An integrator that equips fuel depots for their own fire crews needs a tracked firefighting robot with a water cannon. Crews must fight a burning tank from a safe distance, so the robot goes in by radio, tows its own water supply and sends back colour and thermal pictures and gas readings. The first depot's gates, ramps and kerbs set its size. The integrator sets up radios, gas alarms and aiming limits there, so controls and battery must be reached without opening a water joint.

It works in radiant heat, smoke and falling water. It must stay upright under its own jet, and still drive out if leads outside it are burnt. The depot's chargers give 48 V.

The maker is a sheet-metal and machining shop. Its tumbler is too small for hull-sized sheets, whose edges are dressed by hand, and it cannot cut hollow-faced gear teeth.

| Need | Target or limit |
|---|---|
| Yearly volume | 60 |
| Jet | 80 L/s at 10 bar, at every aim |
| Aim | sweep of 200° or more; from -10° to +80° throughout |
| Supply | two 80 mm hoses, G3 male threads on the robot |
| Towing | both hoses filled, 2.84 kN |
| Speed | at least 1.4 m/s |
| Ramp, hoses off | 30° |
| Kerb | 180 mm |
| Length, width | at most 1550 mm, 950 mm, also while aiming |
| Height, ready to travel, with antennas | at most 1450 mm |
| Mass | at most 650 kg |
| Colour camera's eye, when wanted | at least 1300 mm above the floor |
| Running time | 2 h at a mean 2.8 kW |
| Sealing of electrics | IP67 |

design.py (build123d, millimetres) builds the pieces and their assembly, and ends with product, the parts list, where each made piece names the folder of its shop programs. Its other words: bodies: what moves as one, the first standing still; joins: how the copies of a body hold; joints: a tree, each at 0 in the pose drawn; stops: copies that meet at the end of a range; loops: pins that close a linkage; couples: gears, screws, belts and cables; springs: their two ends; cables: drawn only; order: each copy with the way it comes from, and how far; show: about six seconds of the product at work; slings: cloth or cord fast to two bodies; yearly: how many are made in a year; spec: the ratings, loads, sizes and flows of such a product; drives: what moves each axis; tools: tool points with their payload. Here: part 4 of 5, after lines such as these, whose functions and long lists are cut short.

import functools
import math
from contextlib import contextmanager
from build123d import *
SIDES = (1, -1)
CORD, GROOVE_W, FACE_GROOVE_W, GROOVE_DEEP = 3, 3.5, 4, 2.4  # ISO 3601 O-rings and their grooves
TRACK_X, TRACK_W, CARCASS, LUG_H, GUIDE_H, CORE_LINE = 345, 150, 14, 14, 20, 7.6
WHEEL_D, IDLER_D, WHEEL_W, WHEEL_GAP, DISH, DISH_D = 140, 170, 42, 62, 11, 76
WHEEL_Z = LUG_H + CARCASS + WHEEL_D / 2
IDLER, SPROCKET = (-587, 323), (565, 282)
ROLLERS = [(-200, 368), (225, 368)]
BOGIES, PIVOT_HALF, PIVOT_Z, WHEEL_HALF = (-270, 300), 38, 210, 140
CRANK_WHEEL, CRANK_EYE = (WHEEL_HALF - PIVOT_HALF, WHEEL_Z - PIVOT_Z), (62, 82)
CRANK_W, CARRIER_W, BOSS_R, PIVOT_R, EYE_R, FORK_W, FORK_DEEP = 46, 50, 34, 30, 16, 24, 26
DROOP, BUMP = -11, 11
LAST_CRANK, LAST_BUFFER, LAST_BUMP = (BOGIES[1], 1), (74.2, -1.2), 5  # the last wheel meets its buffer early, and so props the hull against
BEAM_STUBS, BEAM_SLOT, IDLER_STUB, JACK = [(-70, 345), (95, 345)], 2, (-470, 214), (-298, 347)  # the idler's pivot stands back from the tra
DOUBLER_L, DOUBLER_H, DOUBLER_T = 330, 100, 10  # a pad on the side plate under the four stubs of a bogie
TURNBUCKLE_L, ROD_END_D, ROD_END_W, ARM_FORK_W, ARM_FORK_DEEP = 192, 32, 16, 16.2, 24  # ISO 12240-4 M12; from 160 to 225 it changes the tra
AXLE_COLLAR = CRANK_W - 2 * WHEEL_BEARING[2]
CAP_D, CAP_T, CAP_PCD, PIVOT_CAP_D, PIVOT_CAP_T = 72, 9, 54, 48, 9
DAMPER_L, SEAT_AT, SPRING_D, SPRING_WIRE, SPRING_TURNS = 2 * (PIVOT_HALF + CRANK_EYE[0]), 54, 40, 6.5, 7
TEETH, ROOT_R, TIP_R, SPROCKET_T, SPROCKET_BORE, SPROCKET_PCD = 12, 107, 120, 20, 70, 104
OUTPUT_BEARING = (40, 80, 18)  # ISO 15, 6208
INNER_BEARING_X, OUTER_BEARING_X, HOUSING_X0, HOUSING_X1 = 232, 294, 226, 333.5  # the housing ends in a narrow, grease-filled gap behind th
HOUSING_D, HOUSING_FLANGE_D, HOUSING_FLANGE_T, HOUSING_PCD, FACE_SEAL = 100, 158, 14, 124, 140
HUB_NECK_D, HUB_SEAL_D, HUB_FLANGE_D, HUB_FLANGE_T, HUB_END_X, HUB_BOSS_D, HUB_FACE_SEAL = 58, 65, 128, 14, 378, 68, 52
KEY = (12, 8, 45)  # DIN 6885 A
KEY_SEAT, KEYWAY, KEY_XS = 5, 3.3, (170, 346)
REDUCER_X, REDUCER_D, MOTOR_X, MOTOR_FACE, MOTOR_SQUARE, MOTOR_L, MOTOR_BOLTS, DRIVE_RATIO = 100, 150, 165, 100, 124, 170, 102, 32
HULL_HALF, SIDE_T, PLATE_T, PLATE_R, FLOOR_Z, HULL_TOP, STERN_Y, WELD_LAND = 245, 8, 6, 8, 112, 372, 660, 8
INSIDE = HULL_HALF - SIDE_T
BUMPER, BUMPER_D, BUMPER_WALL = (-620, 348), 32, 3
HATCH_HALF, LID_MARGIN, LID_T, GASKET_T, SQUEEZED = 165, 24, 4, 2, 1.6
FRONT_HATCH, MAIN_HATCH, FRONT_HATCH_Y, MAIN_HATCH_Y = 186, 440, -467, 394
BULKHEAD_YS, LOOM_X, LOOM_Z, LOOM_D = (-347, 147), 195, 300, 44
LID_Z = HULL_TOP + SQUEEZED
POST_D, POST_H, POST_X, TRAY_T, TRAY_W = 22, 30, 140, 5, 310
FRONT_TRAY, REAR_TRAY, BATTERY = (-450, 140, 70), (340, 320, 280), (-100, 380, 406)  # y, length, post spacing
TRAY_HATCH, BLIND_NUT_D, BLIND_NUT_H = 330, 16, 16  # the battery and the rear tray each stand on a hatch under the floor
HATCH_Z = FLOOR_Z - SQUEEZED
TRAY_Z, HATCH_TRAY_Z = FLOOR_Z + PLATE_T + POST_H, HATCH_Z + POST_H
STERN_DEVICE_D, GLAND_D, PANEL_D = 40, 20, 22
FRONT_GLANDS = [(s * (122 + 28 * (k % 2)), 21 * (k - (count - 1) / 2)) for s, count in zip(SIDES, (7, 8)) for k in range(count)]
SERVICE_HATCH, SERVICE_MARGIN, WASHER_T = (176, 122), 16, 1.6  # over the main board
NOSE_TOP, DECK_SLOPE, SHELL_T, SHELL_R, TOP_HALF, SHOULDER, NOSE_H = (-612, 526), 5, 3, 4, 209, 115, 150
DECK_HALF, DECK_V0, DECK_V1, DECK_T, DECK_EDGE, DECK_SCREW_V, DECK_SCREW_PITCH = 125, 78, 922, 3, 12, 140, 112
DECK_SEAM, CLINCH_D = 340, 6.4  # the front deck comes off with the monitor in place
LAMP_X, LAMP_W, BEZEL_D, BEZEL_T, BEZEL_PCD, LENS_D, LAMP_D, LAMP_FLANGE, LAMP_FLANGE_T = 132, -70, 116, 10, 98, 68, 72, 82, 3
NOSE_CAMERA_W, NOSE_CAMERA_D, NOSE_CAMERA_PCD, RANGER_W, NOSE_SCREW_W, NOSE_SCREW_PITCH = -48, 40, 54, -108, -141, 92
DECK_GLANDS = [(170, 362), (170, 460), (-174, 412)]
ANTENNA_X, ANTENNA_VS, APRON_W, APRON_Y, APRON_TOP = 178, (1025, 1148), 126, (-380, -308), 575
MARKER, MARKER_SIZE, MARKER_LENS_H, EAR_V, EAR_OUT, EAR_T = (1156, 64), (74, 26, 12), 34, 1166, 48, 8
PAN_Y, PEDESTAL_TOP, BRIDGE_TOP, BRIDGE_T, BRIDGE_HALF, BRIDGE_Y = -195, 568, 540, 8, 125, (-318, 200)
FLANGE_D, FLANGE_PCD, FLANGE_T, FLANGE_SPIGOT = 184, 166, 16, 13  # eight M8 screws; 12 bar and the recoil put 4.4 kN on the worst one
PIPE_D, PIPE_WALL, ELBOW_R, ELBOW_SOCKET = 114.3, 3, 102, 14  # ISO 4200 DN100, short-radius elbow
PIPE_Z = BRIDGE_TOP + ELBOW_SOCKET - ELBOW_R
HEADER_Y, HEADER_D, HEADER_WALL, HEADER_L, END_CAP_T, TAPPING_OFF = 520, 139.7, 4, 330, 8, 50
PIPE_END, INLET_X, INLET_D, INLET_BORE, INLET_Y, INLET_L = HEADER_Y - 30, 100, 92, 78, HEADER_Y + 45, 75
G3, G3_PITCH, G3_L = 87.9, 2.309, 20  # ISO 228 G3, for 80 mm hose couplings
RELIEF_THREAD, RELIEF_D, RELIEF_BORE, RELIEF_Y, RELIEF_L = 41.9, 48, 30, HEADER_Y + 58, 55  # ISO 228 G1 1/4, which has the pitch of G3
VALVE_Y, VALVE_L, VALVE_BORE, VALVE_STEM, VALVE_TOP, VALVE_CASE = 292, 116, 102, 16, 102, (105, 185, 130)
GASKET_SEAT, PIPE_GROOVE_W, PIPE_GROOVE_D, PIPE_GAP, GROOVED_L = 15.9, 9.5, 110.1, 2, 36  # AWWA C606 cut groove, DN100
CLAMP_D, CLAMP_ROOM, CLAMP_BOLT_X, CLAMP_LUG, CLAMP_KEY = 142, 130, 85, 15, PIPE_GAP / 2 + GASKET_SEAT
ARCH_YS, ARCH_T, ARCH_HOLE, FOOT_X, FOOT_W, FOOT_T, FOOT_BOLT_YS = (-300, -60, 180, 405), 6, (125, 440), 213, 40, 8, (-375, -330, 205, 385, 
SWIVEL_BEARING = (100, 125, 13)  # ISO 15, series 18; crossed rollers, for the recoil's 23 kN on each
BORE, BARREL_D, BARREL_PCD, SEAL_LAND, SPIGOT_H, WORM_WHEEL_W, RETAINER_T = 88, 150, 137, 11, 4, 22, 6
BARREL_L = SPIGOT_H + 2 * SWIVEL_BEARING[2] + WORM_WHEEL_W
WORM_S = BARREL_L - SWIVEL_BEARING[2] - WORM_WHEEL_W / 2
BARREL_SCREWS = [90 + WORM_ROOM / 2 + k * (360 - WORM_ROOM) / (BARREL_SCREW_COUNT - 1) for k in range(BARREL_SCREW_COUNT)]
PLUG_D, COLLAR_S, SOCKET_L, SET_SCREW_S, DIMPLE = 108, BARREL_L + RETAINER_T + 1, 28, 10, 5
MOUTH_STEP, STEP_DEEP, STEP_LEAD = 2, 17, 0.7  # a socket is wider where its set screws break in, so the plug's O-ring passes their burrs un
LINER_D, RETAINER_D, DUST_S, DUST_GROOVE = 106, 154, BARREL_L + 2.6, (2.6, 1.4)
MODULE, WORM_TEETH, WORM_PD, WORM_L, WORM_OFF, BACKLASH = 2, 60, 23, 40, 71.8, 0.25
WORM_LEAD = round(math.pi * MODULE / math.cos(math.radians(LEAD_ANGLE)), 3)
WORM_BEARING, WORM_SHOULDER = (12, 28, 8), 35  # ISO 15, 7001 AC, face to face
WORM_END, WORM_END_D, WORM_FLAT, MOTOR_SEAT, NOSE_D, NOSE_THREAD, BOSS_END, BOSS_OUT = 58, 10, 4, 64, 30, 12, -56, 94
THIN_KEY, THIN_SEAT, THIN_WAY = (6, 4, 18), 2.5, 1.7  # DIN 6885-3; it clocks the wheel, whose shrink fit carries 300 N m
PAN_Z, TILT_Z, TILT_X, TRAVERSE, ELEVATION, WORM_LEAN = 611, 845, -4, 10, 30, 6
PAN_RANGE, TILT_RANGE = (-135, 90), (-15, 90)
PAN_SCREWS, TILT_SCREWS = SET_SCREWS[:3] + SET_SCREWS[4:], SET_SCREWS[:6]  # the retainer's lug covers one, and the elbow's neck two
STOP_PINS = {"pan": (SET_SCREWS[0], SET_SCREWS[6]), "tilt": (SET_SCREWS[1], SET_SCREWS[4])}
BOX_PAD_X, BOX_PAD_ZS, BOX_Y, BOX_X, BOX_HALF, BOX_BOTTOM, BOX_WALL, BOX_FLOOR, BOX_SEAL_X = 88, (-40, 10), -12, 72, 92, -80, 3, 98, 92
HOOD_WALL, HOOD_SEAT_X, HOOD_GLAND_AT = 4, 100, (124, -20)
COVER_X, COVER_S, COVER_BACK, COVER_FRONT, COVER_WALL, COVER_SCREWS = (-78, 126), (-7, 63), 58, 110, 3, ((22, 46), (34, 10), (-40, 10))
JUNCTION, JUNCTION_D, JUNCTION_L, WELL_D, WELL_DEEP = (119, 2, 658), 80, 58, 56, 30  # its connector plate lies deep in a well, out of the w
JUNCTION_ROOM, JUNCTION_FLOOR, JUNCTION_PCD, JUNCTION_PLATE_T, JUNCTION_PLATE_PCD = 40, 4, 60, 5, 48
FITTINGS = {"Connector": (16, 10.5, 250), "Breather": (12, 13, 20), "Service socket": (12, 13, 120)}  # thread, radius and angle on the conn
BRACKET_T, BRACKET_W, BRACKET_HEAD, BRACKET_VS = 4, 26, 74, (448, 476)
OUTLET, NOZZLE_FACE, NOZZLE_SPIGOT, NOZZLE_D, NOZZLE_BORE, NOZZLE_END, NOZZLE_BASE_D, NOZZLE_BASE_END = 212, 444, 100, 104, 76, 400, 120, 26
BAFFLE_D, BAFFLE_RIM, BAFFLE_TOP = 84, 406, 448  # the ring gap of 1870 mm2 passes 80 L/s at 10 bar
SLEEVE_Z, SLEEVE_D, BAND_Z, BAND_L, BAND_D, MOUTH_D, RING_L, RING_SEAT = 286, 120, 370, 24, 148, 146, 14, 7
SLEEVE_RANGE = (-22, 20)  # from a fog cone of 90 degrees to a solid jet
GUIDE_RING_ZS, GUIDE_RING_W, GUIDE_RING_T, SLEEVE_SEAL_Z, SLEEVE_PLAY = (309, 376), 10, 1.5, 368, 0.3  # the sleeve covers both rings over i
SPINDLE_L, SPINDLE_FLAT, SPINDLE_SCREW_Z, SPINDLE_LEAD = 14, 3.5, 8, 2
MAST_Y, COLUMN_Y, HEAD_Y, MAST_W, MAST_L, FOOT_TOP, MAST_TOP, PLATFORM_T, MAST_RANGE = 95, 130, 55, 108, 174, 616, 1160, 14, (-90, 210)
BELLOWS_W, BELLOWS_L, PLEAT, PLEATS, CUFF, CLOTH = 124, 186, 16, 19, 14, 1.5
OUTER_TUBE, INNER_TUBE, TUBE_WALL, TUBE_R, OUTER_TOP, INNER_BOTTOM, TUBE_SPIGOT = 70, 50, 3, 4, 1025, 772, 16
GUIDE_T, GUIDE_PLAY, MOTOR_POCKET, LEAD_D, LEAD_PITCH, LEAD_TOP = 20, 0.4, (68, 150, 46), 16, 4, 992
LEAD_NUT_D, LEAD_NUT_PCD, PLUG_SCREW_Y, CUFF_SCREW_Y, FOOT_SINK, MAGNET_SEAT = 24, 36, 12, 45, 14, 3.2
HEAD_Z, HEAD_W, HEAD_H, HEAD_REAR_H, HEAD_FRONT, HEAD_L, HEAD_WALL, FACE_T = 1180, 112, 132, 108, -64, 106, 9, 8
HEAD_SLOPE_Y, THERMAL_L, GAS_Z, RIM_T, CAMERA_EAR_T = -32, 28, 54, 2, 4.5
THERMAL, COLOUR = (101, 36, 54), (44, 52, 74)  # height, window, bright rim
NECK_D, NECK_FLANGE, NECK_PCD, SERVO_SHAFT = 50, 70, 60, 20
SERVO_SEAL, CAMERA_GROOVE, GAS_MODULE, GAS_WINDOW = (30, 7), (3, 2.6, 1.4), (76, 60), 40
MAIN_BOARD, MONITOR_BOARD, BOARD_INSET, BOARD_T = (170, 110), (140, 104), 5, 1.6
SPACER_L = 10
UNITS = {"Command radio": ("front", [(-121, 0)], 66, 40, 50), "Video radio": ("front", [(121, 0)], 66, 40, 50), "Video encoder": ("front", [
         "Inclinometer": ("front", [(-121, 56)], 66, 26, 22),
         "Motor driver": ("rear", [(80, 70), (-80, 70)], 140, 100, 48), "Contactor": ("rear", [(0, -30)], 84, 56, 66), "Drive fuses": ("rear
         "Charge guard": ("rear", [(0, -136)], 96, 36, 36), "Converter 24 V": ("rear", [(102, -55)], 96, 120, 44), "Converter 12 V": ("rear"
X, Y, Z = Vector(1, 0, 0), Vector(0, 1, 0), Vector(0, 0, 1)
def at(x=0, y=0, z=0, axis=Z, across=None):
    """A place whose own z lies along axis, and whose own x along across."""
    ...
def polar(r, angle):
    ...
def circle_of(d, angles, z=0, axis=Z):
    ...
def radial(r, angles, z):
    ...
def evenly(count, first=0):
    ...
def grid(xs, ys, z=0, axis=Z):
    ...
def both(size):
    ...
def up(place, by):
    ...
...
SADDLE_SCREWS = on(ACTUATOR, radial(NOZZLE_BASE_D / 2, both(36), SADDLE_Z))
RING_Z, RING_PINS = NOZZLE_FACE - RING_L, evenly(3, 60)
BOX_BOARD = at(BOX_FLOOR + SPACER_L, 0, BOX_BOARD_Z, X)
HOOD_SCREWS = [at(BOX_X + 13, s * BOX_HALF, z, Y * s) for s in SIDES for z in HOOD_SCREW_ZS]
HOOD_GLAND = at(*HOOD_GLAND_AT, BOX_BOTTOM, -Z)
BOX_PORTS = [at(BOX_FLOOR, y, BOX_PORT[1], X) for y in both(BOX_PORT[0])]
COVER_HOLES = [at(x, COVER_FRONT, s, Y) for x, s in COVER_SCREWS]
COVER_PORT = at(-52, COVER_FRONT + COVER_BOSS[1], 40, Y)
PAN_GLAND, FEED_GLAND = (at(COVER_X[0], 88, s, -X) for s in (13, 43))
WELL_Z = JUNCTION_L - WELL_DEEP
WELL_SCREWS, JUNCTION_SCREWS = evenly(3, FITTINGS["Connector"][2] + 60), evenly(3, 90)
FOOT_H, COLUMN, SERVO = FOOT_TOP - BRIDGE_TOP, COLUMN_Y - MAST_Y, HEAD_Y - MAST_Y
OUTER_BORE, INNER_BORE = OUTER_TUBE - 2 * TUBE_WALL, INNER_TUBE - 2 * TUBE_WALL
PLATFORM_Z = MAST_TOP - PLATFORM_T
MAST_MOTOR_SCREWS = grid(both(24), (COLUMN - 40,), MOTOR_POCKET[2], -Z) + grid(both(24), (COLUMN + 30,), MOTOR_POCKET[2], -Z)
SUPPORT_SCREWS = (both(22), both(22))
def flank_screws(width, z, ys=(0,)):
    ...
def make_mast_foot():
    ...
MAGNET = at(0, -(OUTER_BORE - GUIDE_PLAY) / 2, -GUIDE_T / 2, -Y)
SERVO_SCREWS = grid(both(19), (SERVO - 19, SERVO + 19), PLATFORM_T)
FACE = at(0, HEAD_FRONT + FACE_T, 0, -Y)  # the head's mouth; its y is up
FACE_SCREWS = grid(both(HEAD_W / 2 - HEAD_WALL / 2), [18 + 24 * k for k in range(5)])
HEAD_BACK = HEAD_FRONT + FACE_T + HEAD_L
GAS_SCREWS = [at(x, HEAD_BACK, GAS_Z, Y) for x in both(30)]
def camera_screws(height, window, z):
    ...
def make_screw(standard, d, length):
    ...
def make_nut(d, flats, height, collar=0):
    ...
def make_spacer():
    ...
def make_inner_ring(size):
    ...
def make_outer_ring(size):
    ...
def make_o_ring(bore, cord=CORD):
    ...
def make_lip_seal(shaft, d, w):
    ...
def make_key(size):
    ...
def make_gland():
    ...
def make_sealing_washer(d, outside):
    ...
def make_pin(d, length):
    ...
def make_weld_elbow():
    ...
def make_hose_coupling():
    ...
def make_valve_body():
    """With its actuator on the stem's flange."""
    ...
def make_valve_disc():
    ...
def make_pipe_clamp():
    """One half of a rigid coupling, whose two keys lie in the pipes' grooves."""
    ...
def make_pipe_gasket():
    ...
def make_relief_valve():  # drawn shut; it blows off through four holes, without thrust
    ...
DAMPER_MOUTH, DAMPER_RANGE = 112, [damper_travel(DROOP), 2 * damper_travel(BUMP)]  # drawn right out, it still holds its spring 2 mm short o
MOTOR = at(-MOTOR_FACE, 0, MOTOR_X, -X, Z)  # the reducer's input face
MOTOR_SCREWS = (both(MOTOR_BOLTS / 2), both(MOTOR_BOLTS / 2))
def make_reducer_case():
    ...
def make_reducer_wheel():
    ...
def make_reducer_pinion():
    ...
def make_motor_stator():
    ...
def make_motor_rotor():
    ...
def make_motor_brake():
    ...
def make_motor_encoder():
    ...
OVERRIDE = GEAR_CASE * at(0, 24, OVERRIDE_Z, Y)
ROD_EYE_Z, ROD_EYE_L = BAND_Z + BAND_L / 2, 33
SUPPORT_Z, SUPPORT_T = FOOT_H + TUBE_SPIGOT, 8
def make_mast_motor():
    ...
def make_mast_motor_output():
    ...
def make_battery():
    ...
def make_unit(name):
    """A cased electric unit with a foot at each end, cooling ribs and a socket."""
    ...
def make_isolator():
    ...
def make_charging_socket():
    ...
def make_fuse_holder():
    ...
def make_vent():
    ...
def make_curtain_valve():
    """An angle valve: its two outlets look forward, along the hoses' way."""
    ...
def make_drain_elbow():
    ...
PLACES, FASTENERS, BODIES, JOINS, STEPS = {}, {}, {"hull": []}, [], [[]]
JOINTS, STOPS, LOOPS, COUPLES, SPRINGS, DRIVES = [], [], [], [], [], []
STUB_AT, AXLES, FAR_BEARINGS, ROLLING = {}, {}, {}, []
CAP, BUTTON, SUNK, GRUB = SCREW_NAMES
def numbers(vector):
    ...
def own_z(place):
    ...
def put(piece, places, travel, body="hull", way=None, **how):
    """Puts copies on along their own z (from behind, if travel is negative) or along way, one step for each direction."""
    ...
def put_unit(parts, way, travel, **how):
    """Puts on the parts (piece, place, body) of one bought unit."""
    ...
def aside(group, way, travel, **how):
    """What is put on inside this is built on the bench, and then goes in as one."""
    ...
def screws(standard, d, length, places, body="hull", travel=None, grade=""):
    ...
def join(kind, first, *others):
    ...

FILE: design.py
def joint(name, kind, parent, place, way=None, **more):
    JOINTS.append({"name": name, "type": kind, "on": parent, "moves": name, "at": numbers(place.position), "axis": numbers(way or own_z(place)), **more})


def bearing(kind, place, inner_body, outer_body, way, travel):
    return put_unit([(f"{kind} inner ring", place, inner_body), (f"{kind} outer ring", place, outer_body)], way, travel)


def o_ring(size, place, body="hull"):
    put(f"O-ring {size}", place, 0, body, in_place="opened")  # stretched over its shaft and let into its groove


def locked(piece, *fasteners):
    join("glue", piece, *fasteners)  # thread locker


def sealed_screws(d, length, places, body="hull"):
    put(f"Sealing washer M{d}", places, 20, body)
    return screws(CAP, d, length, [up(p, WASHER_T) for p in places], body)


def panel_mount(piece, places, nut, wall=SHELL_T, body="hull"):
    put(piece, places, 45, body)
    put(nut, [up(p, -wall) * FLIP for p in places], 32, body)


def fit_hull():
    """The welded hull, with the stubs that carry the running gear."""
    belly = put("Belly", at(), 0)
    plates = [put("Side plate", at(INSIDE, 0, 0, X), 40)]
    bumper = put("Bumper", at(0, *BUMPER, X), 80, way=-Y)
    plates.append(put("Side plate", at(-HULL_HALF, 0, 0, X), -40))
    join("weld", belly, plates, put("Tray post", posts(FRONT_TRAY, FLOOR_Z + PLATE_T), 300))  # MIG fillets
    for y, length in FLOOR_HATCHES.values():  # welded all round, so no thread leads into the hull
        join("weld", belly, put("Blind nut", [p * FLIP for p in on(Pos(0, y), lid_screws(length, FLOOR_Z + PLATE_T + BLIND_NUT_H))], -300))
    for s, plate in zip(SIDES, plates):  # pinned through the stubs' holes, and welded tight all round
        join("weld", plate, [put(piece, at(s * (HULL_HALF + DOUBLER_T / 2) - DOUBLER_T / 2, y, PIVOT_Z, X), 40 * s) for piece, y in zip(("Doubler", "Rear doubler"), BOGIES)])
    join("weld", bumper, plates)
    for bulkhead in put("Bulkhead", [at(0, y + PLATE_T / 2, 0, -Y) for y in BULKHEAD_YS], 350, way=Z):
        join("weld", bulkhead, belly, plates)
    with aside("top plate", Z, 100):  # blind posts take the bridge's screws, so no thread leads into the hull
        top = put("Top plate", at(z=HULL_TOP - PLATE_T), 0)
        join("weld", top, put("Tray post", grid(both(FOOT_X), FOOT_BOLT_YS, HULL_TOP - PLATE_T - POST_H), -20))
    join("weld", top, belly, plates)
    for s in SIDES:
        for y, z in (*STUBS, JACK):
            piece, pad = ("Bogie stub", DOUBLER_T) if (y, z) in BOGIE_STUBS else ("Jack post" if (y, z) == JACK else "Stub", 0)
            place = side(s, HULL_HALF + pad, y, z)
            hatch_y, out = ((FRONT_HATCH_Y, 300), (BATTERY[0], -300), (MAIN_HATCH_Y, 300))[sum(y > wall for wall in BULKHEAD_YS)]
            with aside(f"stub {len(STUB_AT) + 1}", X * s, 45 + pad):
                STUB_AT[s, y, z] = put(piece, place, 0)
                o_ring("17x2.5", up(place, sum(STUB_GROOVE) / 2))
            put("Stub nut", at(s * INSIDE, y, z, -X * s), 0, path=[[-s * (INSIDE - 60), 0, 0], [0, hatch_y - y, 0], [0, 0, out]])


def fit_tray(which, sizes):
    top = up(TRAYS[which], TRAY_T)
    with aside(f"{which} tray", Z, 300):
        put(f"{which.title()} tray", TRAYS[which], 0)
        for name, (home, spots, length, _, _) in UNITS.items():
            if home == which:
                put(name, [top * Pos(*spot) for spot in spots], 80)
                screws(CAP, 4, 8, [top * Pos(*spot) * p for spot in spots for p in unit_screws(length, 3)])
        if which == "front":
            board = up(top, SPACER_L)
            put("Board spacer", on(board, board_holes(MAIN_BOARD, -SPACER_L)), 20)
            put("Main board", board, 60)
            screws(CAP, 3, 16, on(board, board_holes(MAIN_BOARD, BOARD_T)))
    screws(CAP, 8, 16, posts(sizes, top.position.Z))


@contextmanager
def from_below(hatch, seal, load):
    """What is put on inside this stands on a floor hatch, and goes up into the hull with it."""
    y, length = FLOOR_HATCHES[hatch]
    under = at(0, y, HATCH_Z) * FLIP
    with aside(hatch.lower(), -Z, 280):
        join("weld", put(hatch, under, 0), put("Tray post", posts(load, HATCH_Z), 40))
        put(seal, at(0, y, HATCH_Z - (GASKET_T - SQUEEZED) / 2), 60)
        yield
    screws(SUNK, 6, 20, on(under, lid_screws(length, PLATE_T)))


def fit_electrics():
    """For service the robot drives onto ramps 300 high, and a lifting table lowers the battery or the power tray on its hatch; their plugs are in reach after 120 mm.
    The tray's opening also gives the way to the motors and reducers. Nothing above the hull comes off."""
    fit_tray("front", FRONT_TRAY)
    with from_below("Tray hatch", "Tray gasket", REAR_TRAY):
        fit_tray("rear", REAR_TRAY)
    with from_below("Battery hatch", "Main gasket", BATTERY):
        put("Battery", at(0, BATTERY[0], HATCH_TRAY_Z), 60)
        screws(CAP, 8, 16, posts(BATTERY, HATCH_TRAY_Z + 4))


def fit_drive(s, name):
    """Motor and reducer inside the side plate; housing, shaft and sprocket outside it."""
    frame, rotor, out = side(s, 0, *SPROCKET), f"{name} rotor", X * s
    upright = at(s * MOTOR_X, SPROCKET[0] - MOTOR_FACE, SPROCKET[1], -Y)
    with aside(f"{name} drive", Z, 0, path=[[-80 * s, 0, 0], [0, -35, 0], [0, 0, 260]]):
        _, wheel_, pinion = put_unit([("Reducer case", frame, "hull"), ("Reducer wheel", frame, name), ("Reducer pinion", frame * MOTOR, rotor)], Z, 0)
        stator, armature, *_ = put_unit([("Motor stator", upright, "hull"), ("Motor rotor", frame * MOTOR, rotor), ("Motor brake", upright, "hull"), ("Motor encoder", upright, "hull")], -Y, 50)
        screws(CAP, 8, 25, on(frame * MOTOR, grid(*MOTOR_SCREWS, 12)))
    with aside(f"{name} output", out, 170):
        housing = put("Output housing", frame, 0)
        inner, outer = bearing("Output bearing", up(frame, OUTER_BEARING_X), name, "hull", out, 50)
        shaft = put("Output shaft", frame, -170, name)
        inner2, outer2 = bearing("Output bearing", up(frame, INNER_BEARING_X), name, "hull", -out, 170)
        join("press", shaft, inner, inner2)
        for x, toward in zip(KEY_XS, (-s, s)):
            put("Key", frame * at(SHAFT_R - KEY_SEAT, 0, x, X, Z), 0, name, path=[[0, KEY_SEAT + 1, 0], [110 * toward, 0, 0]])
        join("press", housing, outer, outer2, [put("Lip seal", up(frame, HUB_X + 2 + 8 * k), 80) for k in range(2)])
        put("O-ring 140x3", up(frame, HULL_HALF + GROOVE_DEEP / 2), -160)
    sealed_screws(10, 40, on(frame, circle_of(HOUSING_PCD, evenly(6), HULL_HALF + HOUSING_FLANGE_T)))
    with aside(f"{name} sprocket", out, 80):
        join("press", put("Sprocket hub", frame, 0, name), put("Wear sleeve", frame, -30, name))
        sprocket = put("Sprocket", up(frame, SPROCKET_X), -60, name)
        locked(sprocket, screws(CAP, 10, 30, on(frame, circle_of(SPROCKET_PCD, evenly(6, 30), SPROCKET_X + SPROCKET_T + HUB_FLANGE_T)), name))
    outer_end, inner_end = up(frame, HUB_END_X), up(frame, SHAFT_X0) * FLIP
    with aside(f"{name} cap", out, 15):
        put("Shaft cap", outer_end, 0, name)
        put("O-ring 52x3", up(outer_end, GROOVE_DEEP / 2), -10, name)
    put("Pivot cap", inner_end, 15, name)
    locked(shaft, sealed_screws(10, 30, [up(outer_end, PIVOT_CAP_T)], name), screws(SUNK, 10, 25, up(inner_end, PIVOT_CAP_T), name))
    joint(name, "hinge", "hull", up(frame, TRACK_X), X)
    joint(rotor, "hinge", "hull", frame * MOTOR)
    COUPLES.append({"follows": rotor, "drive": name, "ratio": DRIVE_RATIO, "between": [pinion, wheel_], "unit": True})
    DRIVES.append({"joint": name, "by": [stator, armature], "rated": 200, "peak": 400, "speed": 800, "brake": True})  # 6.7 N m, 32:1, 94 %: both tracks pull 3.5 kN
    return sprocket


def fit_lids():
    service = at(0, FRONT_HATCH_Y, LID_Z) * SERVICE
    for name, place in STERN.items():
        put(name, place, 45)
        put("Panel nut M40", up(place, -PLATE_T) * FLIP, 0, path=[[0, -45, 0], [0, 0, 200]])
    for (y, length), kind in zip(HATCHES, ("Front", "Main")):
        put(f"{kind} gasket", at(0, y, HULL_TOP - (GASKET_T - SQUEEZED) / 2), 100)
        if kind == "Main":
            put("Main lid", at(0, y, LID_Z), 100)
        else:
            with aside("front lid", Z, 100):
                join("press", put("Front lid", at(0, y, LID_Z), 0), put("Clinch stud", on(service, service_studs(0)), -20))
                panel_mount("Gland", [at(u, y + v, LID_Z + LID_T) for u, v in FRONT_GLANDS], "Panel nut M20", LID_T)
        sealed_screws(6, 14, on(Pos(0, y, LID_Z), lid_screws(length, LID_T)))
    put("Service gasket", up(service, LID_T - (GASKET_T - SQUEEZED) / 2), 30)
    with aside("service lid", Z, 45):
        put("Service lid", up(service, LID_T + SQUEEZED), 0)
        panel_mount("Vent", [up(service, 2 * LID_T + SQUEEZED)], "Panel nut M40", LID_T)
    put("Service nut", on(service, service_studs(2 * LID_T + SQUEEZED)), 15)


def fit_main_valve(grooved_ends):
    """Its spring holds it shut, as drawn, whenever it has no current or no orders."""
    body, disc = put_unit([("Valve body", VALVE, "hull"), ("Valve disc", VALVE, "valve")], Z, 200)
    for end, z in zip(grooved_ends, both(-(VALVE_L + PIPE_GAP) / 2)):
        seam = up(VALVE, z)
        put("Pipe gasket", seam, 0, in_place="opened")  # stretched over the pipe's end beforehand and slid over the gap
        for turn, way in ((180, -Z), (0, Z)):
            join("clamp", put("Pipe clamp", seam * Rot(0, 0, turn), 90, way=way), end, body)
        screws(CAP, 10, 45, [seam * at(x, CLAMP_LUG, 0, Y) for x in both(CLAMP_BOLT_X)])
        put("Clamp nut", [seam * at(x, -CLAMP_LUG, 0, -Y) for x in both(CLAMP_BOLT_X)], 20)
    joint("valve", "hinge", "hull", VALVE, -X, range=[0, 90])
    DRIVES.append({"joint": "valve", "by": [body, disc], "rated": 40, "peak": 50, "speed": 30})


def fit_pipework():
    """Inlets, header with relief valve and curtain branch, main valve, main pipe and pedestal, on their welded bridge."""
    with aside("pipework", Z, 250):
        plate = put("Bridge plate", at(z=BRIDGE_TOP - BRIDGE_T), 0)
        pedestal = put("Pedestal", at(0, PAN_Y, BRIDGE_TOP), 40)
        elbow = put("Weld elbow", at(0, PAN_Y, PIPE_Z + ELBOW_R), 60, way=-Z)
        arches = put("Arch", [at(0, y + ARCH_T / 2, 0, -Y) for y in ARCH_YS[:3]], 40, way=-Z)
        feet = put("Bridge foot", [at(x, 0, HULL_TOP) for x in both(FOOT_X)], -40)
        with aside("main pipe", Y, 320):
            main = put("Main pipe", up(VALVE, -VALVE_REACH - MAIN_PIPE_L / 2), 0)
            grooved_ends = [put("Grooved end", up(VALVE, -VALVE_REACH), 20)]
            join("weld", main, grooved_ends[0])
        arches.append(put("Arch", at(0, ARCH_YS[3] + ARCH_T / 2, 0, -Y), 40, way=Z))
        short = put("Header pipe", up(VALVE, VALVE_REACH + HEADER_PIPE_L / 2), 60)
        grooved_ends.append(put("Grooved end", up(VALVE, VALVE_REACH) * FLIP, 150, way=Z))
        join("weld", short, grooved_ends[1], arches[3])
        header = put("Header", at(0, HEADER_Y, PIPE_Z, X), 60, way=Y)
        ends = [at(s * (HEADER_L / 2 + END_CAP_T / 2), HEADER_Y, PIPE_Z, X * s, Z * s) for s in SIDES]
        join("weld", header, put("Relief branch", at(0, RELIEF_Y, PIPE_Z, Y), 40))
        join("weld", header, short, put("End cap", [up(p, -END_CAP_T) for p in ends], 20), put("Inlet", [at(x, INLET_Y, PIPE_Z, Y) for x in both(INLET_X)], 40))  # TIG
        join("weld", elbow, pedestal, main)
        join("weld", plate, pedestal, arches[:3])  # 309L filler between stainless and mild steel
        join("weld", main, arches[2])
        for foot, turn in zip(feet, (0, 180)):
            brace = put("Bridge brace", at(0, ARCH_YS[1]) * Rot(0, 0, turn), 40, way=(*polar(1, turn), 0))
            join("weld", brace, arches[:3])
            join("weld", foot, arches, brace)
        put("Curtain valve", ends[0] * Pos(TAPPING_OFF, 0), 20)
        put("Drain elbow", ends[1] * Pos(TAPPING_OFF, 0), 20)
        put("Relief valve", at(0, RELIEF_Y + RELIEF_L - G3_L, PIPE_Z, Y), 40)
        fit_main_valve(grooved_ends)
    screws(CAP, 8, 25, grid(both(FOOT_X), FOOT_BOLT_YS, HULL_TOP + FOOT_T))
    put("Hose coupling", [at(x, INLET_Y + INLET_L - G3_L, PIPE_Z, Y) for x in both(INLET_X)], 40)


def fit_shell():
    square = Plane(DECK).z_dir
    with aside("shell", square, 260):
        shell = put("Shell", DECK, 0)
        nose = put("Nose plate", NOSE, 20)
        join("weld", shell, nose)
        join("press", shell, put("Clinch nut", [DECK * Pos(*p, -SHELL_T) * FLIP for p in DECK_SCREWS], 10))
        join("press", nose, put("Clinch nut", [up(NOSE * p, -SHELL_T) * FLIP for p in BEZEL_SCREWS], 10))
        for lamp in on(NOSE, LAMPS):
            put_unit([(part, lamp, "hull") for part in ("Lamp body", "Lamp reflector", "Lamp lens")], own_z(lamp), 60)
        put("Lamp bezel", on(NOSE, LAMPS), 20)
        screws(BUTTON, 5, 16, [up(NOSE * p, BEZEL_T) for p in BEZEL_SCREWS])
        eye = NOSE * Pos(0, NOSE_CAMERA_W)
        put_unit([("Nose camera", up(eye, -SHELL_T), "hull"), *(("Nose camera lamp", p, "hull") for p in on(eye, circle_of(30, evenly(4), 1)))], -Plane(eye).z_dir, 20)
        screws(BUTTON, 4, 10, on(eye, circle_of(NOSE_CAMERA_PCD, evenly(4))))
        ranger = NOSE * Pos(0, RANGER_W)
        put_unit([("Ranger", ranger, "hull"), ("Ranger face", ranger, "hull")], own_z(ranger), 45)
        put("Panel nut M22", up(ranger, -SHELL_T) * FLIP, 32)
        panel_mount("Gland", [DECK * Pos(*p) for p in DECK_GLANDS], "Panel nut M20")
    screws(BUTTON, 5, 10, on(NOSE, NOSE_SCREWS))
    with aside("rear cover", square, 260):
        cover = put("Rear cover", DECK, 0)
        join("weld", cover, put("Tail plate", DECK, 120, way=Y), put("Lashing ear", [DECK * at(0, EAR_V + EAR_T / 2 * s, 0, -Y * s, X * s) for s in SIDES], 40, way=square))
        for name, place in TAIL_DEVICES.items():
            panel_mount(name, [DECK * place], "Panel nut M22")
        for lamp in (DECK * p * Rot(0, 0, -s * MARKER_TURN) for s, p in zip(SIDES, MARKERS)):
            put_unit([("Marker lamp", lamp, "hull"), ("Marker lens", lamp, "hull")], own_z(lamp), 45)
            put("Panel nut M20", up(lamp, -SHELL_T) * FLIP, 32)
        for name, v in zip(("Command antenna", "Video antenna"), ANTENNA_VS):
            panel_mount(name, [DECK * Pos(ANTENNA_X, v)], "Panel nut M20")
    screws(BUTTON, 6, 12, skirt_screws(0, 6))
    with aside("rear deck", Z, 100):
        put("Rear deck", DECK, 0)
        panel_mount("Curtain nozzle", on(DECK, CURTAIN_NOZZLES), "Panel nut M22", DECK_T)
    screws(BUTTON, 5, 10, [DECK * Pos(x, v, DECK_T) for x, v in DECK_SCREWS if v > DECK_SEAM and (x, v) not in BRACKET_SCREWS])


def fit_front_deck():
    with aside("front deck", Z, 0, path=[numbers(Plane(DECK).y_dir * -80), [0, 0, 60]]):
        join("weld", put("Front deck", DECK, 0), put("Apron", at(), 20))
    screws(BUTTON, 5, 10, [DECK * Pos(x, v, DECK_T) for x, v in DECK_SCREWS if v < DECK_SEAM])

def fit_swivel(name, frame, barrel, fixed, tapped, screw_l, turn=Pos()):
    """A swivel's cartridge, its retainer, and the worm with its motor."""
    out, worm_body, worm, rotor = own_z(frame), f"{name} worm", frame * WORM, frame * turn
    with aside(f"{name} cartridge", out, 100):
        sleeve = put("Swivel sleeve", rotor, 0, name)
        upper, upper_seat = bearing("Swivel bearing", up(frame, BARREL_L - SWIVEL_BEARING[2]), name, fixed, -Vector(out), 70)
        put("Thin key", rotor * at(SWIVEL_R - THIN_SEAT, 0, WORM_S, X, Z), 8, name)
        wheel_ = put("Worm wheel", up(rotor, WORM_S), -60, name)
        lower, lower_seat = bearing("Swivel bearing", up(frame, SPIGOT_H), name, fixed, -Vector(out), 40)
        join("press", sleeve, upper, wheel_, lower)
        put("Retaining ring", up(frame, SPIGOT_H), 0, name, in_place="wound")
        o_ring("94x3", up(frame, GROOVE_W / 2 - 7), name)
        o_ring("107x2", up(frame, DUST_S + DUST_GROOVE[0] / 2), name)
        o_ring("102x3", up(frame, COLLAR_S + SOCKET_L - 8 + GROOVE_W / 2), name)
    put("Retainer", up(frame, BARREL_L), 40, fixed)
    # each screw is tightened to 6.5 kN; pressure and recoil at 12 bar put 3.6 kN on the worst one
    locked(tapped, screws(SUNK, 6, screw_l, on(frame, circle_of(BARREL_PCD, BARREL_SCREWS, BARREL_L + RETAINER_T)), fixed, grade="A4-80"))
    with aside(f"{worm_body} with bearing", own_z(worm), 115, lead=WORM_LEAD, at=numbers(worm.position)):
        shaft = put("Worm", worm, 0, worm_body)
        near, near_seat = bearing("Worm bearing", up(worm, WORM_SHOULDER), worm_body, fixed, own_z(worm), 40)
        join("press", shaft, near)
    join("glue", shaft, FAR_BEARINGS[name])  # a sliding fit with retaining compound, since no press reaches the far bearing
    join("press", barrel, upper_seat, lower_seat, near_seat)
    with aside(f"{name} motor", own_z(worm), 30):
        motor = put_unit([(f"{name.title()} motor", up(worm, MOTOR_SEAT), fixed), (f"{name.title()} motor output", up(worm, MOTOR_SEAT), worm_body)], Z, 0)
        put("Panel nut M30", up(worm, MOTOR_SEAT), -30, fixed)
    locked(barrel, motor[0])
    put("Grease nipple", frame * NIPPLE, 10, fixed)
    joint(worm_body, "hinge", fixed, worm)
    return motor, [shaft, wheel_]


def far_worm_bearing(name, frame, fixed):
    """It goes into its blind seat before the worm wheel closes the way."""
    FAR_BEARINGS[name] = bearing("Worm bearing", up(frame * WORM, -WORM_SHOULDER - WORM_BEARING[2]), f"{name} worm", fixed, own_z(frame * WORM), 115)[0]


def set_screws(casting, frame, plug, angles, z, body):
    """They stand finger-tight and locked in the plug's holes as shear pins, against 10 kN of water pressure and the recoil."""
    floor = (plug + MOUTH_STEP) / 2 - 0.05 - DIMPLE - 0.42
    pins = STOP_PINS[body] if plug == PLUG_D else []
    for length, some in ((16, [a for a in angles if a not in pins]), (25, pins)):
        if some:
            locked(casting, screws(GRUB, 10, length, on(frame, radial(floor + length, some, z)), body, 18))


JUNCTION_BOX = Pos(0, PAN_Y) * at(*JUNCTION, -Y)
JUNCTION_FACE = up(JUNCTION_BOX, WELL_Z + SQUEEZED + JUNCTION_PLATE_T)
JUNCTION_FITTINGS = {name: JUNCTION_FACE * Pos(*polar(r, angle)) for name, (_, r, angle) in FITTINGS.items()}


def fit_monitor():
    base, tilt, box = at(0, PAN_Y, PEDESTAL_TOP, Z, -X), CROSSING * TILT, CROSSING * BOX
    with aside("base flange", Z, 30):
        flange = put("Base flange", base, 0)
        join("press", flange, put("Seal liner", PAN, 20))
        locked(flange, put("Pressure sensor", base * SENSOR_PORT, 15))
        o_ring("102x3", up(base, GROOVE_W / 2 - 9))
    screws(CAP, 8, 30, on(base, circle_of(FLANGE_PCD, FLANGE_BOLTS, FLANGE_T)))
    housing = put("Pan housing", PAN, 80)
    far_worm_bearing("pan", PAN, "hull")
    motor, mesh = fit_swivel("pan", PAN, housing, "hull", flange, 70, PAN_TURN)
    joint("pan", "hinge", "hull", up(PAN, WORM_S), range=[v + TRAVERSE for v in PAN_RANGE])  # its long side is the right, where the actuator turns away from the mast
    COUPLES.append({"follows": "pan worm", "drive": "pan", "ratio": WORM_TEETH, "between": mesh})
    DRIVES.append({"joint": "pan", "by": motor, "rated": 72, "peak": 140, "speed": 24})  # 3 N m at the worm, 60:1, 40 %
    with aside("monitor body", Z, 40):
        body = put("Monitor body", CROSSING, 0, "pan")
        join("press", body, put("Seal liner", tilt, 80, "pan"))
    set_screws(body, PAN * PAN_TURN, PLUG_D, PAN_SCREWS, COLLAR_SCREWS_S, "pan")
    with aside("pan cover", -Y, 70):
        put("Pan cover", PAN, 0)
        put("Gland", on(PAN, (PAN_GLAND, FEED_GLAND)), 20)
        put("Panel nut M20", [up(PAN * p, -COVER_WALL) * FLIP for p in (PAN_GLAND, FEED_GLAND)], 15)
        put("Cord socket", PAN * COVER_PORT, 20)
    screws(CAP, 4, 25, on(PAN, COVER_HOLES))
    with aside("junction box", Z, 0, path=[[0, 0, 40], [100, 0, 0]]):
        put("Junction box", JUNCTION_BOX, 0)
        panel_mount("Gland", [JUNCTION_BOX * FLIP], "Panel nut M20", JUNCTION_FLOOR)
        put("Junction gasket", up(JUNCTION_BOX, WELL_Z + (SQUEEZED - GASKET_T) / 2), 40)
        with aside("connector plate", -Y, 45):
            put("Connector plate", up(JUNCTION_FACE, -JUNCTION_PLATE_T), 0)
            for name, place in JUNCTION_FITTINGS.items():
                put(name, place, 20)
        screws(CAP, 3, 12, on(JUNCTION_FACE, circle_of(JUNCTION_PLATE_PCD, WELL_SCREWS)), travel=40)
        put("Junction bracket", at(), 30, way=Y)
        screws(CAP, 4, 12, on(JUNCTION_BOX, circle_of(JUNCTION_PCD, JUNCTION_SCREWS, -BRACKET_T, -Z)))
    screws(BUTTON, 5, 16, [DECK * Pos(*p, DECK_T + BRACKET_T) for p in BRACKET_SCREWS])
    far_worm_bearing("tilt", tilt, "pan")
    motor, mesh = fit_swivel("tilt", tilt, body, "pan", body, 16)
    joint("tilt", "hinge", "pan", up(tilt, WORM_S), range=[v - ELEVATION for v in TILT_RANGE])
    COUPLES.append({"follows": "tilt worm", "drive": "tilt", "ratio": WORM_TEETH, "between": mesh})
    DRIVES.append({"joint": "tilt", "by": motor, "rated": 100, "peak": 160, "speed": 10})  # 4.2 N m at the worm, 60:1, 40 %
    set_screws(put("Outlet elbow", NOZZLE, 40, "tilt", way=own_z(tilt)), tilt, PLUG_D, TILT_SCREWS, COLLAR_SCREWS_S, "tilt")
    with aside("box base", Plane(box).x_dir, 30):
        join("press", put("Box base", box, 0, "pan"), put("Grommet", on(box, BOX_PORTS), 15, "pan"))
        put("Box seal", box, 0, "pan", in_place="opened")  # stretched into its groove
    sealed_screws(6, 20, [up(CROSSING * p, BOX_FLOOR - BOX_PAD_X) for p in PAD_HOLES], "pan")
    put("Board spacer", on(box * BOX_BOARD, board_holes(MONITOR_BOARD, -SPACER_L)), 20, "pan")
    put("Monitor board", box * BOX_BOARD, 30, "pan")
    screws(CAP, 3, 16, on(box * BOX_BOARD, board_holes(MONITOR_BOARD, BOARD_T)), "pan")
    with aside("box hood", Plane(box).x_dir, 100):
        put("Box hood", box, 0, "pan")
        panel_mount("Gland", [box * HOOD_GLAND], "Panel nut M20", HOOD_WALL, "pan")
    screws(BUTTON, 4, 12, on(box, HOOD_SCREWS), "pan")


def fit_nozzle():
    jet, actuator, override = own_z(NOZZLE), NOZZLE * ACTUATOR, NOZZLE * ACTUATOR * OVERRIDE
    with aside("nozzle", jet, 40):
        body, spider = put("Nozzle body", NOZZLE, 0, "tilt"), put("Spider", up(NOZZLE, NOZZLE_START), -30, "tilt")
        join("press", body, spider)
        stem = put("Stem", NOZZLE, 240, "tilt")
        o_ring("94x3", up(NOZZLE, NOZZLE_START + 3 + GROOVE_W / 2), "tilt")
        o_ring("98x3", up(NOZZLE, SLEEVE_SEAL_Z + GROOVE_W / 2), "tilt")
        put("Guide ring", [up(NOZZLE, z) for z in GUIDE_RING_ZS], 0, "tilt", in_place="wound")
        put("Baffle", NOZZLE, 60, "tilt")
        locked(stem, spider, screws(BUTTON, 10, 40, up(NOZZLE, BAFFLE_TOP), "tilt"))
    set_screws("Outlet elbow-1", NOZZLE, NOZZLE_SPIGOT, evenly(4, 45), NOZZLE_SCREWS_Z, "tilt")
    with aside("pattern sleeve", jet, 180):
        sleeve, band_, rim = put("Pattern sleeve", actuator, 0, "pattern"), put("Actuator band", up(actuator, BAND_Z), -120, "pattern"), put("Front ring", up(actuator, RING_Z), 20, "pattern")
        join("press", sleeve, band_, rim)
        for pin in put("Ring pin", on(actuator, radial(BAND_D / 2 - 10, RING_PINS, RING_Z + RING_SEAT / 2)), 12, "pattern"):
            join("press", pin, rim, sleeve)
    *pair, spindle = put_unit([("Actuator case", actuator, "tilt"), ("Actuator rod", actuator, "pattern"), ("Actuator spindle", override, "override")], Plane(actuator).x_dir, 40)
    screws(CAP, 5, 16, [up(NOZZLE * p, 6) for p in SADDLE_SCREWS], "tilt")
    locked(band_, screws(CAP, 8, 50, actuator * at(BAND_D / 2 + ROD_EYE_L, 0, ROD_EYE_Z, X), "pattern"))
    locked(put("Override stem", override, 20, "override"), screws(GRUB, 4, 4, on(override, radial(SPINDLE_FLAT + 4, (0,), SPINDLE_SCREW_Z)), "override"))
    joint("pattern", "slide", "tilt", up(NOZZLE, BAND_Z), range=list(SLEEVE_RANGE))
    joint("override", "hinge", "tilt", override)
    COUPLES.append({"follows": "override", "drive": "pattern", "ratio": 360 / SPINDLE_LEAD, "between": [spindle, pair[1]], "unit": True})
    DRIVES.append({"joint": "pattern", "by": pair, "rated": 500, "peak": 800, "speed": 8})


FOOT = at(0, MAST_Y, BRIDGE_TOP)


def fit_mast_foot():
    column = FOOT * Pos(0, COLUMN)
    with aside("mast foot", Z, 100):
        put("Mast foot", FOOT, 0)
        pair = put_unit([("Mast motor", FOOT, "hull"), ("Mast motor output", column, "lead screw")], -Z, 60)
        screws(CAP, 4, 12, [up(FOOT * p, 4) for p in MAST_MOTOR_SCREWS])
    screws(CAP, 6, 70, on(FOOT, grid(*MAST_BOLTS, FOOT_H - FOOT_SINK)))
    DRIVES.append({"joint": "mast", "by": pair, "rated": 600, "peak": 1200, "speed": 15})  # 1.2 N m on Tr16x4, 32 %


def fit_mast():
    column, guide, platform, head = FOOT * Pos(0, COLUMN), at(0, COLUMN_Y, INNER_BOTTOM), at(0, MAST_Y, PLATFORM_Z), at(0, HEAD_Y, HEAD_Z)
    screw, _, nut = put_unit([("Lead screw", column, "lead screw"), ("Screw support", up(column, SUPPORT_Z), "hull"), ("Lead nut", up(guide, -GUIDE_T), "mast")], Z, 90)
    screws(CAP, 4, 16, on(column, grid(*SUPPORT_SCREWS, SUPPORT_Z + SUPPORT_T)))
    with aside("inner tube", Z, 280):
        join("press", put("Nut guide", guide, 0, "mast"), put("Magnet", up(guide * MAGNET, -MAGNET_SEAT), 10, "mast"))
        put("Inner tube", guide, 30, "mast")
        put("Tube plug", at(0, COLUMN_Y, PLATFORM_Z), 30, "mast")
        screws(BUTTON, 4, 12, on(guide, flank_screws(INNER_TUBE, TUBE_SPIGOT / 2)), "mast")
    screws(BUTTON, 4, 14, on(guide, circle_of(LEAD_NUT_PCD, evenly(4, 45), -GUIDE_T - 5, -Z)), "mast")
    tube = put("Outer tube", up(column, FOOT_H), 560)
    with aside("top guide", Z, 160):
        join("press", put("Top guide", at(0, COLUMN_Y, OUTER_TOP), 0), put("Insert", on(Pos(0, COLUMN_Y), flank_screws(OUTER_BORE - 0.2, OUTER_TOP - TUBE_SPIGOT / 2)), 10))
    screws(BUTTON, 5, 12, on(column, flank_screws(OUTER_TUBE, FOOT_H + TUBE_SPIGOT / 2, both(PLUG_SCREW_Y))))
    screws(BUTTON, 4, 8, on(Pos(0, COLUMN_Y), flank_screws(OUTER_TUBE, OUTER_TOP - TUBE_SPIGOT / 2)))
    screws(BUTTON, 4, 10, on(Pos(0, COLUMN_Y), flank_screws(INNER_TUBE, PLATFORM_Z - TUBE_SPIGOT / 2)), "mast")
    join("glue", tube, put("Reed switch", [at(0, COLUMN_Y - OUTER_TUBE / 2, INNER_BOTTOM - GUIDE_T / 2 + v, -Y) for v in MAST_RANGE], 20))
    put("Bellows", at(0, MAST_Y), 580)
    screws(BUTTON, 4, 10, on(Pos(0, MAST_Y), flank_screws(MAST_W + 2 * CLOTH, FOOT_TOP - CUFF / 2, both(CUFF_SCREW_Y))))
    with aside("platform", Z, 90):
        plate = put("Platform", platform, 0, "mast")
        pair = put_unit([("Servo case", platform * Pos(0, SERVO), "mast"), ("Servo output", platform * Pos(0, SERVO), "head")], -Z, 50)
        locked(plate, screws(SUNK, 4, 20, on(platform, SERVO_SCREWS), "mast"))
        join("press", plate, put("Servo seal", platform * Pos(0, SERVO, PLATFORM_T - SERVO_SEAL[1]), 40, "mast"))
    screws(SUNK, 6, 25, on(Pos(0, COLUMN_Y), grid((0,), both(PLUG_SCREW_Y), MAST_TOP)), "mast")
    screws(BUTTON, 4, 10, on(platform, flank_screws(MAST_W + 2 * CLOTH, CUFF / 2, both(CUFF_SCREW_Y))), "mast")
    with aside("head", Z, 30):
        case = put("Head case", head, 0, "head")
        join("press", case, put("Head grommet", up(head, HEAD_WALL), 0, "head", path=[[0, 0, 12], [0, -90, 0]]))
        put("Neck", head, -20, "head")
        locked(case, screws(CAP, 4, 12, on(head, circle_of(NECK_PCD, evenly(4, 45), -4, -Z)), "head"))
        gas = head * at(0, HEAD_BACK - FACE_T - SQUEEZED, GAS_Z, Y)
        put("Gas gasket", up(gas, (SQUEEZED - GASKET_T) / 2), -120, "head")
        put("Gas module", gas, -120, "head")
        screws(BUTTON, 4, 16, on(head, GAS_SCREWS), "head")
        face = up(head * FACE, SQUEEZED)
        put("Face gasket", up(face, -(SQUEEZED + GASKET_T) / 2), 20, "head")
        with aside("face", -Y, 80):
            join("glue", put("Face plate", face, 0, "head"), put("Face rim", up(face, FACE_T), 10, "head"))
            thermal, eye, seal_z = face * Pos(0, THERMAL[0]), face * Pos(0, COLOUR[0]), CAMERA_GROOVE[0] + CAMERA_GROOVE[1] / 2
            with aside("thermal camera", Y, 20):
                put("Thermal camera", thermal, 0, "head")
                o_ring("33x2", up(thermal, seal_z), "head")
            with aside("colour camera", Y, 20):
                put_unit([("Colour camera", eye, "head"), *(("Colour camera lamp", p, "head") for p in on(eye, circle_of(40, evenly(4), FACE_T)))], Y, 0)
                o_ring("49x2", up(eye, seal_z), "head")
            screws(CAP, 3, 8, [face * p for height, window, _ in (THERMAL, COLOUR) for p in camera_screws(height, window, -CAMERA_EAR_T)], "head")
        screws(BUTTON, 3, 16, [up(face * p, FACE_T) for p in FACE_SCREWS], "head")
    screws(GRUB, 6, 16, on(head, radial(SERVO_SHAFT / 2 - 0.02 + 16, (90,), -12)), "head")
    joint("mast", "slide", "hull", guide, range=list(MAST_RANGE))
    joint("lead screw", "hinge", "hull", up(column, SUPPORT_Z))
    joint("head", "hinge", "mast", platform * Pos(0, SERVO, -10))
    COUPLES.append({"follows": "lead screw", "drive": "mast", "ratio": -360 / LEAD_PITCH, "between": [screw, nut], "unit": True})
    DRIVES.append({"joint": "head", "by": pair, "rated": 2, "peak": 4, "speed": 45})


def fit_axle(s, spot, carrier, fixed, name):
    """A live axle on two bearings; returns the places of its inner and outer wheel."""
    middle = side(s, TRACK_X, *spot)
    seats = [up(middle * turn, AXLE_COLLAR / 2) for turn in (FLIP, Pos())]
    inner, outer = bearing("Wheel bearing", seats[0], name, fixed, -X * s, 25)
    axle = AXLES[name] = put("Axle", middle, 90, name)
    inner2, outer2 = bearing("Wheel bearing", seats[1], name, fixed, X * s, 60)
    join("press", axle, inner, inner2)
    join("press", carrier, outer, outer2)
    joint(name, "hinge", fixed, middle, X)
    return [up(middle * turn, WHEEL_GAP / 2) for turn in (FLIP, Pos())]


def fit_wheels(piece, places, name):
    wheels = []
    for place in places:
        with aside(f"{piece.lower()} {len(PLACES.get(piece, [])) + 1}", own_z(place), 45):
            wheels.append(put(piece, place, 0, name))
            join("press", wheels[-1], put("V-ring", up(place, V_RING_Z), -15, name))
    caps = [up(p, WHEEL_W - DISH) for p in places]
    put("Hub cap", caps, 20, name)
    screws(BUTTON, 5, 16, [cap * p for cap in caps for p in circle_of(CAP_PCD, evenly(4, 45), CAP_T)], name)
    locked(AXLES[name], screws(SUNK, 10, 25, [up(cap, CAP_T) for cap in caps], name))
    return wheels


def cap_stubs(s, spots):
    caps = [side(s, TRACK_X + CARRIER_W / 2, *p) for p in spots]
    put("Pivot cap", caps, 20)
    for spot, cap in zip(spots, caps):
        locked(STUB_AT[s, *spot], screws(SUNK, 10, 25, up(cap, PIVOT_CAP_T)))


def fit_bogie(s, y, name):
    """Two bell cranks with a coil-over damper between their eyes; the buffers keep the pair from rocking over under the recoil."""
    cranks, eye_z = {d: f"{name} {end} crank" for d, end in ((-1, "leading"), (1, "trailing"))}, PIVOT_Z + CRANK_EYE[1]
    damper, frames, made, wheels = at(s * TRACK_X, y - DAMPER_L / 2, eye_z, Y), {d: at(s * TRACK_X, y + d * PIVOT_HALF, PIVOT_Z, X * d, Y * d) for d in cranks}, {}, []
    buffers = {d: put("Buffer", side(s, TRACK_X - CARRIER_W / 2, *BUFFERS[y, d]), 60) for d in cranks}
    with aside(name, X * s, 150):
        made[-1] = put("Crank", frames[-1], 0, cranks[-1])
        _, _, spring, *_ = put_unit([("Damper body", damper, f"{name} damper"), ("Damper rod", damper, f"{name} damper rod"), ("Damper spring", damper, f"{name} damper"),
                                           *(("Damper sleeve", frames[d] * Pos(*CRANK_EYE), crank) for d, crank in cranks.items())], Z, 80)
        made[1] = put("Crank", frames[1], 80, cranks[1], way=-Z)
        for d, crank in cranks.items():
            locked(made[d], screws(BUTTON, 10, 45, frames[d] * Pos(*CRANK_EYE, CRANK_W / 2), crank))
            join("press", made[d], put("Bush", [up(frames[d] * turn, CRANK_W / 2) for turn in (Pos(), FLIP)], 25, crank))
            swing = [DROOP, LAST_BUMP if (y, d) == LAST_CRANK else BUMP]
            joint(crank, "hinge", "hull", frames[d], range=swing, after={cranks[-d]: 0})  # with its partner at rest; together they also rock as a bogie
            STOPS.extend({"joint": crank, "at": end, "between": [made[d], buffers[d]]} for end in swing)
            axle = crank.replace("crank", "wheel")
            wheels.append(fit_wheels("Road wheel", fit_axle(s, (y + d * WHEEL_HALF, WHEEL_Z), made[d], crank, axle), axle))
            ROLLING.append((s, axle, wheels[-1][1]))
    cap_stubs(s, [spot for d in cranks for spot in ((y + d * PIVOT_HALF, PIVOT_Z), BUFFERS[y, d])])
    joint(f"{name} damper", "hinge", cranks[-1], damper, X)
    joint(f"{name} damper rod", "slide", f"{name} damper", damper, -Y, range=DAMPER_RANGE)
    LOOPS.append({"between": [f"{name} damper rod", cranks[1]], "at": numbers(up(damper, DAMPER_L).position), "axis": [1, 0, 0]})
    SPRINGS.append({"copy": spring, "from": [f"{name} damper", numbers(up(damper, SEAT_AT).position)], "to": [f"{name} damper rod", numbers(up(damper, DAMPER_L - SEAT_AT).position)]})


def fit_running_gear(s, name, sprocket):
    plane, rollers = at(s * TRACK_X, 0, 0, X), [f"{name} {end} roller" for end in ("front", "rear")]
    with aside(f"{name} roller beam", X * s, 150):
        beam = put("Roller beam", plane, 0)
        places = [fit_axle(s, spot, beam, "hull", roller) for spot, roller in zip(ROLLERS, rollers)]
        for (inner, _), roller in zip(places, rollers):
            fit_wheels("Road wheel", [inner], roller)
    cap_stubs(s, BEAM_STUBS)
    with aside(f"{name} idler", X * s, 150):
        arm = put("Idler arm", plane, 0)  # the turnbuckle swings it on its stub and holds it both ways; drawn fast at its setting
        put("Turnbuckle", plane * Pos(*ARM_EYE), 60, way=Y)
        locked(arm, screws(CAP, 12, 50, plane * Pos(*ARM_EYE, CARRIER_W / 2)))
        ROLLING.append((s, f"{name} idler", fit_wheels("Idler wheel", fit_axle(s, IDLER, arm, "hull", f"{name} idler"), f"{name} idler")[1]))
    cap_stubs(s, [IDLER_STUB])
    locked(STUB_AT[s, *JACK], screws(CAP, 12, 35, side(s, TRACK_X + ROD_END_W / 2, *JACK)))
    for y, end in zip(BOGIES, ("front", "rear")):
        fit_bogie(s, y, f"{name} {end}")
    for (_, outer), roller in zip(places, rollers):
        ROLLING.append((s, roller, fit_wheels("Road wheel", [outer], roller)[0]))
    track = put("Track", plane, 0, in_place="wound")  # endless: it goes on from the side, with the turnbuckle slack and the outer wheels off
    COUPLES.extend({"follows": axle, "drive": f"{name} track", "between": [wheel_, sprocket], "belt": track} for which, axle, wheel_ in ROLLING if which == s)


fit_hull()
fit_electrics()
SPROCKETS = [fit_drive(s, f"{name} track") for s, name in zip(SIDES, ("left", "right"))]
fit_lids()
fit_pipework()
fit_mast_foot()
fit_shell()
fit_monitor()
fit_front_deck()
fit_nozzle()
fit_mast()
for gear in zip(SIDES, ("left", "right"), SPROCKETS):
    fit_running_gear(*gear)
STEPS[0][0] = {"put": STEPS[0][0]["put"]}


def copies(name, piece):
    return [place * piece for place in PLACES[name]]


if __name__ == "__main__":
    assembly = Compound(children=[
        *copies("Belly", make_belly()),  # Belly
        *copies("Side plate", make_side_plate()),  # Side plate
        *copies("Doubler", make_doubler()),  # Doubler
        *copies("Rear doubler", make_rear_doubler()),  # Rear doubler
        *copies("Bumper", make_bumper()),  # Bumper
        *copies("Tray post", make_tray_post()),  # Tray post
        *copies("Blind nut", make_blind_nut()),  # Blind nut
        *copies("Bulkhead", make_bulkhead()),  # Bulkhead
        *copies("Top plate", make_top_plate()),  # Top plate
        *copies("Bogie stub", make_bogie_stub()),  # Bogie stub
        *copies("Stub", make_stub()),  # Stub
        *copies("O-ring 17x2.5", make_o_ring(17, 2.5)),  # O-ring 17x2.5
        *copies("Stub nut", make_nut(20, 30, 18, 6)),  # Stub nut
        *copies("Jack post", make_jack_post()),  # Jack post
        *copies("Front tray", make_front_tray()),  # Front tray
        *copies("Command radio", make_unit("Command radio")),  # Command radio
        *copies("Cap screw M4x8", make_screw(CAP, 4, 8)),  # Cap screw M4x8
        *copies("Video radio", make_unit("Video radio")),  # Video radio
        *copies("Video encoder", make_unit("Video encoder")),  # Video encoder
        *copies("Inclinometer", make_unit("Inclinometer")),  # Inclinometer
        *copies("Board spacer", make_spacer()),  # Board spacer
        *copies("Main board", make_main_board()),  # Main board
        *copies("Cap screw M3x16", make_screw(CAP, 3, 16)),  # Cap screw M3x16
        *copies("Cap screw M8x16", make_screw(CAP, 8, 16)),  # Cap screw M8x16
        *copies("Tray hatch", make_tray_hatch()),  # Tray hatch
        *copies("Tray gasket", make_tray_gasket()),  # Tray gasket
        *copies("Rear tray", make_rear_tray()),  # Rear tray
        *copies("Motor driver", make_unit("Motor driver")),  # Motor driver
        *copies("Contactor", make_unit("Contactor")),  # Contactor
        *copies("Drive fuses", make_unit("Drive fuses")),  # Drive fuses
        *copies("Charge guard", make_unit("Charge guard")),  # Charge guard
        *copies("Converter 24 V", make_unit("Converter 24 V")),  # Converter 24 V
        *copies("Converter 12 V", make_unit("Converter 12 V")),  # Converter 12 V
        *copies("Sunk screw M6x20", make_screw(SUNK, 6, 20)),  # Sunk screw M6x20
        *copies("Battery hatch", make_battery_hatch()),  # Battery hatch
        *copies("Battery", make_battery()),  # Battery
        *copies("Reducer case", make_reducer_case()),  # Reducer case
        *copies("Reducer wheel", make_reducer_wheel()),  # Reducer wheel
        *copies("Reducer pinion", make_reducer_pinion()),  # Reducer pinion
        *copies("Motor stator", make_motor_stator()),  # Motor stator
        *copies("Motor rotor", make_motor_rotor()),  # Motor rotor
        *copies("Motor brake", make_motor_brake()),  # Motor brake
        *copies("Motor encoder", make_motor_encoder()),  # Motor encoder
        *copies("Cap screw M8x25", make_screw(CAP, 8, 25)),  # Cap screw M8x25
        *copies("Output housing", make_output_housing()),  # Output housing
        *copies("Output bearing inner ring", make_inner_ring(OUTPUT_BEARING)),  # Output bearing inner ring
        *copies("Output bearing outer ring", make_outer_ring(OUTPUT_BEARING)),  # Output bearing outer ring
        *copies("Output shaft", make_output_shaft()),  # Output shaft
        *copies("Key", make_key(KEY)),  # Key
        *copies("Lip seal", make_lip_seal(HUB_SEAL_D, OUTPUT_BEARING[1], 8)),  # Lip seal
        *copies("O-ring 140x3", make_o_ring(140)),  # O-ring 140x3
        *copies("Sealing washer M10", make_sealing_washer(10, 18)),  # Sealing washer M10
        *copies("Cap screw M10x40", make_screw(CAP, 10, 40)),  # Cap screw M10x40
        *copies("Sprocket hub", make_sprocket_hub()),  # Sprocket hub
        *copies("Wear sleeve", make_wear_sleeve()),  # Wear sleeve
        *copies("Sprocket", make_sprocket()),  # Sprocket
        *copies("Cap screw M10x30", make_screw(CAP, 10, 30)),  # Cap screw M10x30
        *copies("Shaft cap", make_shaft_cap()),  # Shaft cap
        *copies("O-ring 52x3", make_o_ring(52)),  # O-ring 52x3
        *copies("Pivot cap", make_pivot_cap()),  # Pivot cap
        *copies("Sunk screw M10x25", make_screw(SUNK, 10, 25)),  # Sunk screw M10x25
        *copies("Isolator", make_isolator()),  # Isolator
        *copies("Panel nut M40", make_nut(STERN_DEVICE_D, 46, 5)),  # Panel nut M40
        *copies("Fuse holder", make_fuse_holder()),  # Fuse holder
        *copies("Charging socket", make_charging_socket()),  # Charging socket
        *copies("Front gasket", make_front_gasket()),  # Front gasket
        *copies("Front lid", make_front_lid()),  # Front lid

        *copies("Clinch stud", make_pin(5, 16)),  # Clinch stud
        *copies("Gland", make_gland()),  # Gland
        *copies("Panel nut M20", make_nut(GLAND_D, 24, 5)),  # Panel nut M20
        *copies("Sealing washer M6", make_sealing_washer(6, 16)),  # Sealing washer M6
        *copies("Cap screw M6x14", make_screw(CAP, 6, 14)),  # Cap screw M6x14
        *copies("Main gasket", make_main_gasket()),  # Main gasket
        *copies("Main lid", make_main_lid()),  # Main lid
        *copies("Service gasket", make_service_gasket()),  # Service gasket
        *copies("Service lid", make_service_lid()),  # Service lid
        *copies("Vent", make_vent()),  # Vent
        *copies("Service nut", make_nut(5, 8, 4.7, 1.5)),  # Service nut
        *copies("Bridge plate", make_bridge_plate()),  # Bridge plate
        *copies("Pedestal", make_pedestal()),  # Pedestal
        *copies("Weld elbow", make_weld_elbow()),  # Weld elbow
        *copies("Arch", make_arch()),  # Arch
        *copies("Bridge foot", make_bridge_foot()),  # Bridge foot
        *copies("Main pipe", make_main_pipe()),  # Main pipe
        *copies("Grooved end", make_grooved_end()),  # Grooved end
        *copies("Header pipe", make_header_pipe()),  # Header pipe
        *copies("Header", make_header()),  # Header
        *copies("Relief branch", make_relief_branch()),  # Relief branch
        *copies("End cap", make_end_cap()),  # End cap
        *copies("Inlet", make_inlet()),  # Inlet
        *copies("Bridge brace", make_bridge_brace()),  # Bridge brace
        *copies("Curtain valve", make_curtain_valve()),  # Curtain valve
        *copies("Drain elbow", make_drain_elbow()),  # Drain elbow
        *copies("Relief valve", make_relief_valve()),  # Relief valve
        *copies("Valve body", make_valve_body()),  # Valve body
        *copies("Valve disc", make_valve_disc()),  # Valve disc
        *copies("Pipe gasket", make_pipe_gasket()),  # Pipe gasket
        *copies("Pipe clamp", make_pipe_clamp()),  # Pipe clamp
        *copies("Cap screw M10x45", make_screw(CAP, 10, 45)),  # Cap screw M10x45
        *copies("Clamp nut", make_nut(10, 16, 8.4)),  # Clamp nut
        *copies("Hose coupling", make_hose_coupling()),  # Hose coupling
        *copies("Mast foot", make_mast_foot()),  # Mast foot
        *copies("Mast motor", make_mast_motor()),  # Mast motor
        *copies("Mast motor output", make_mast_motor_output()),  # Mast motor output
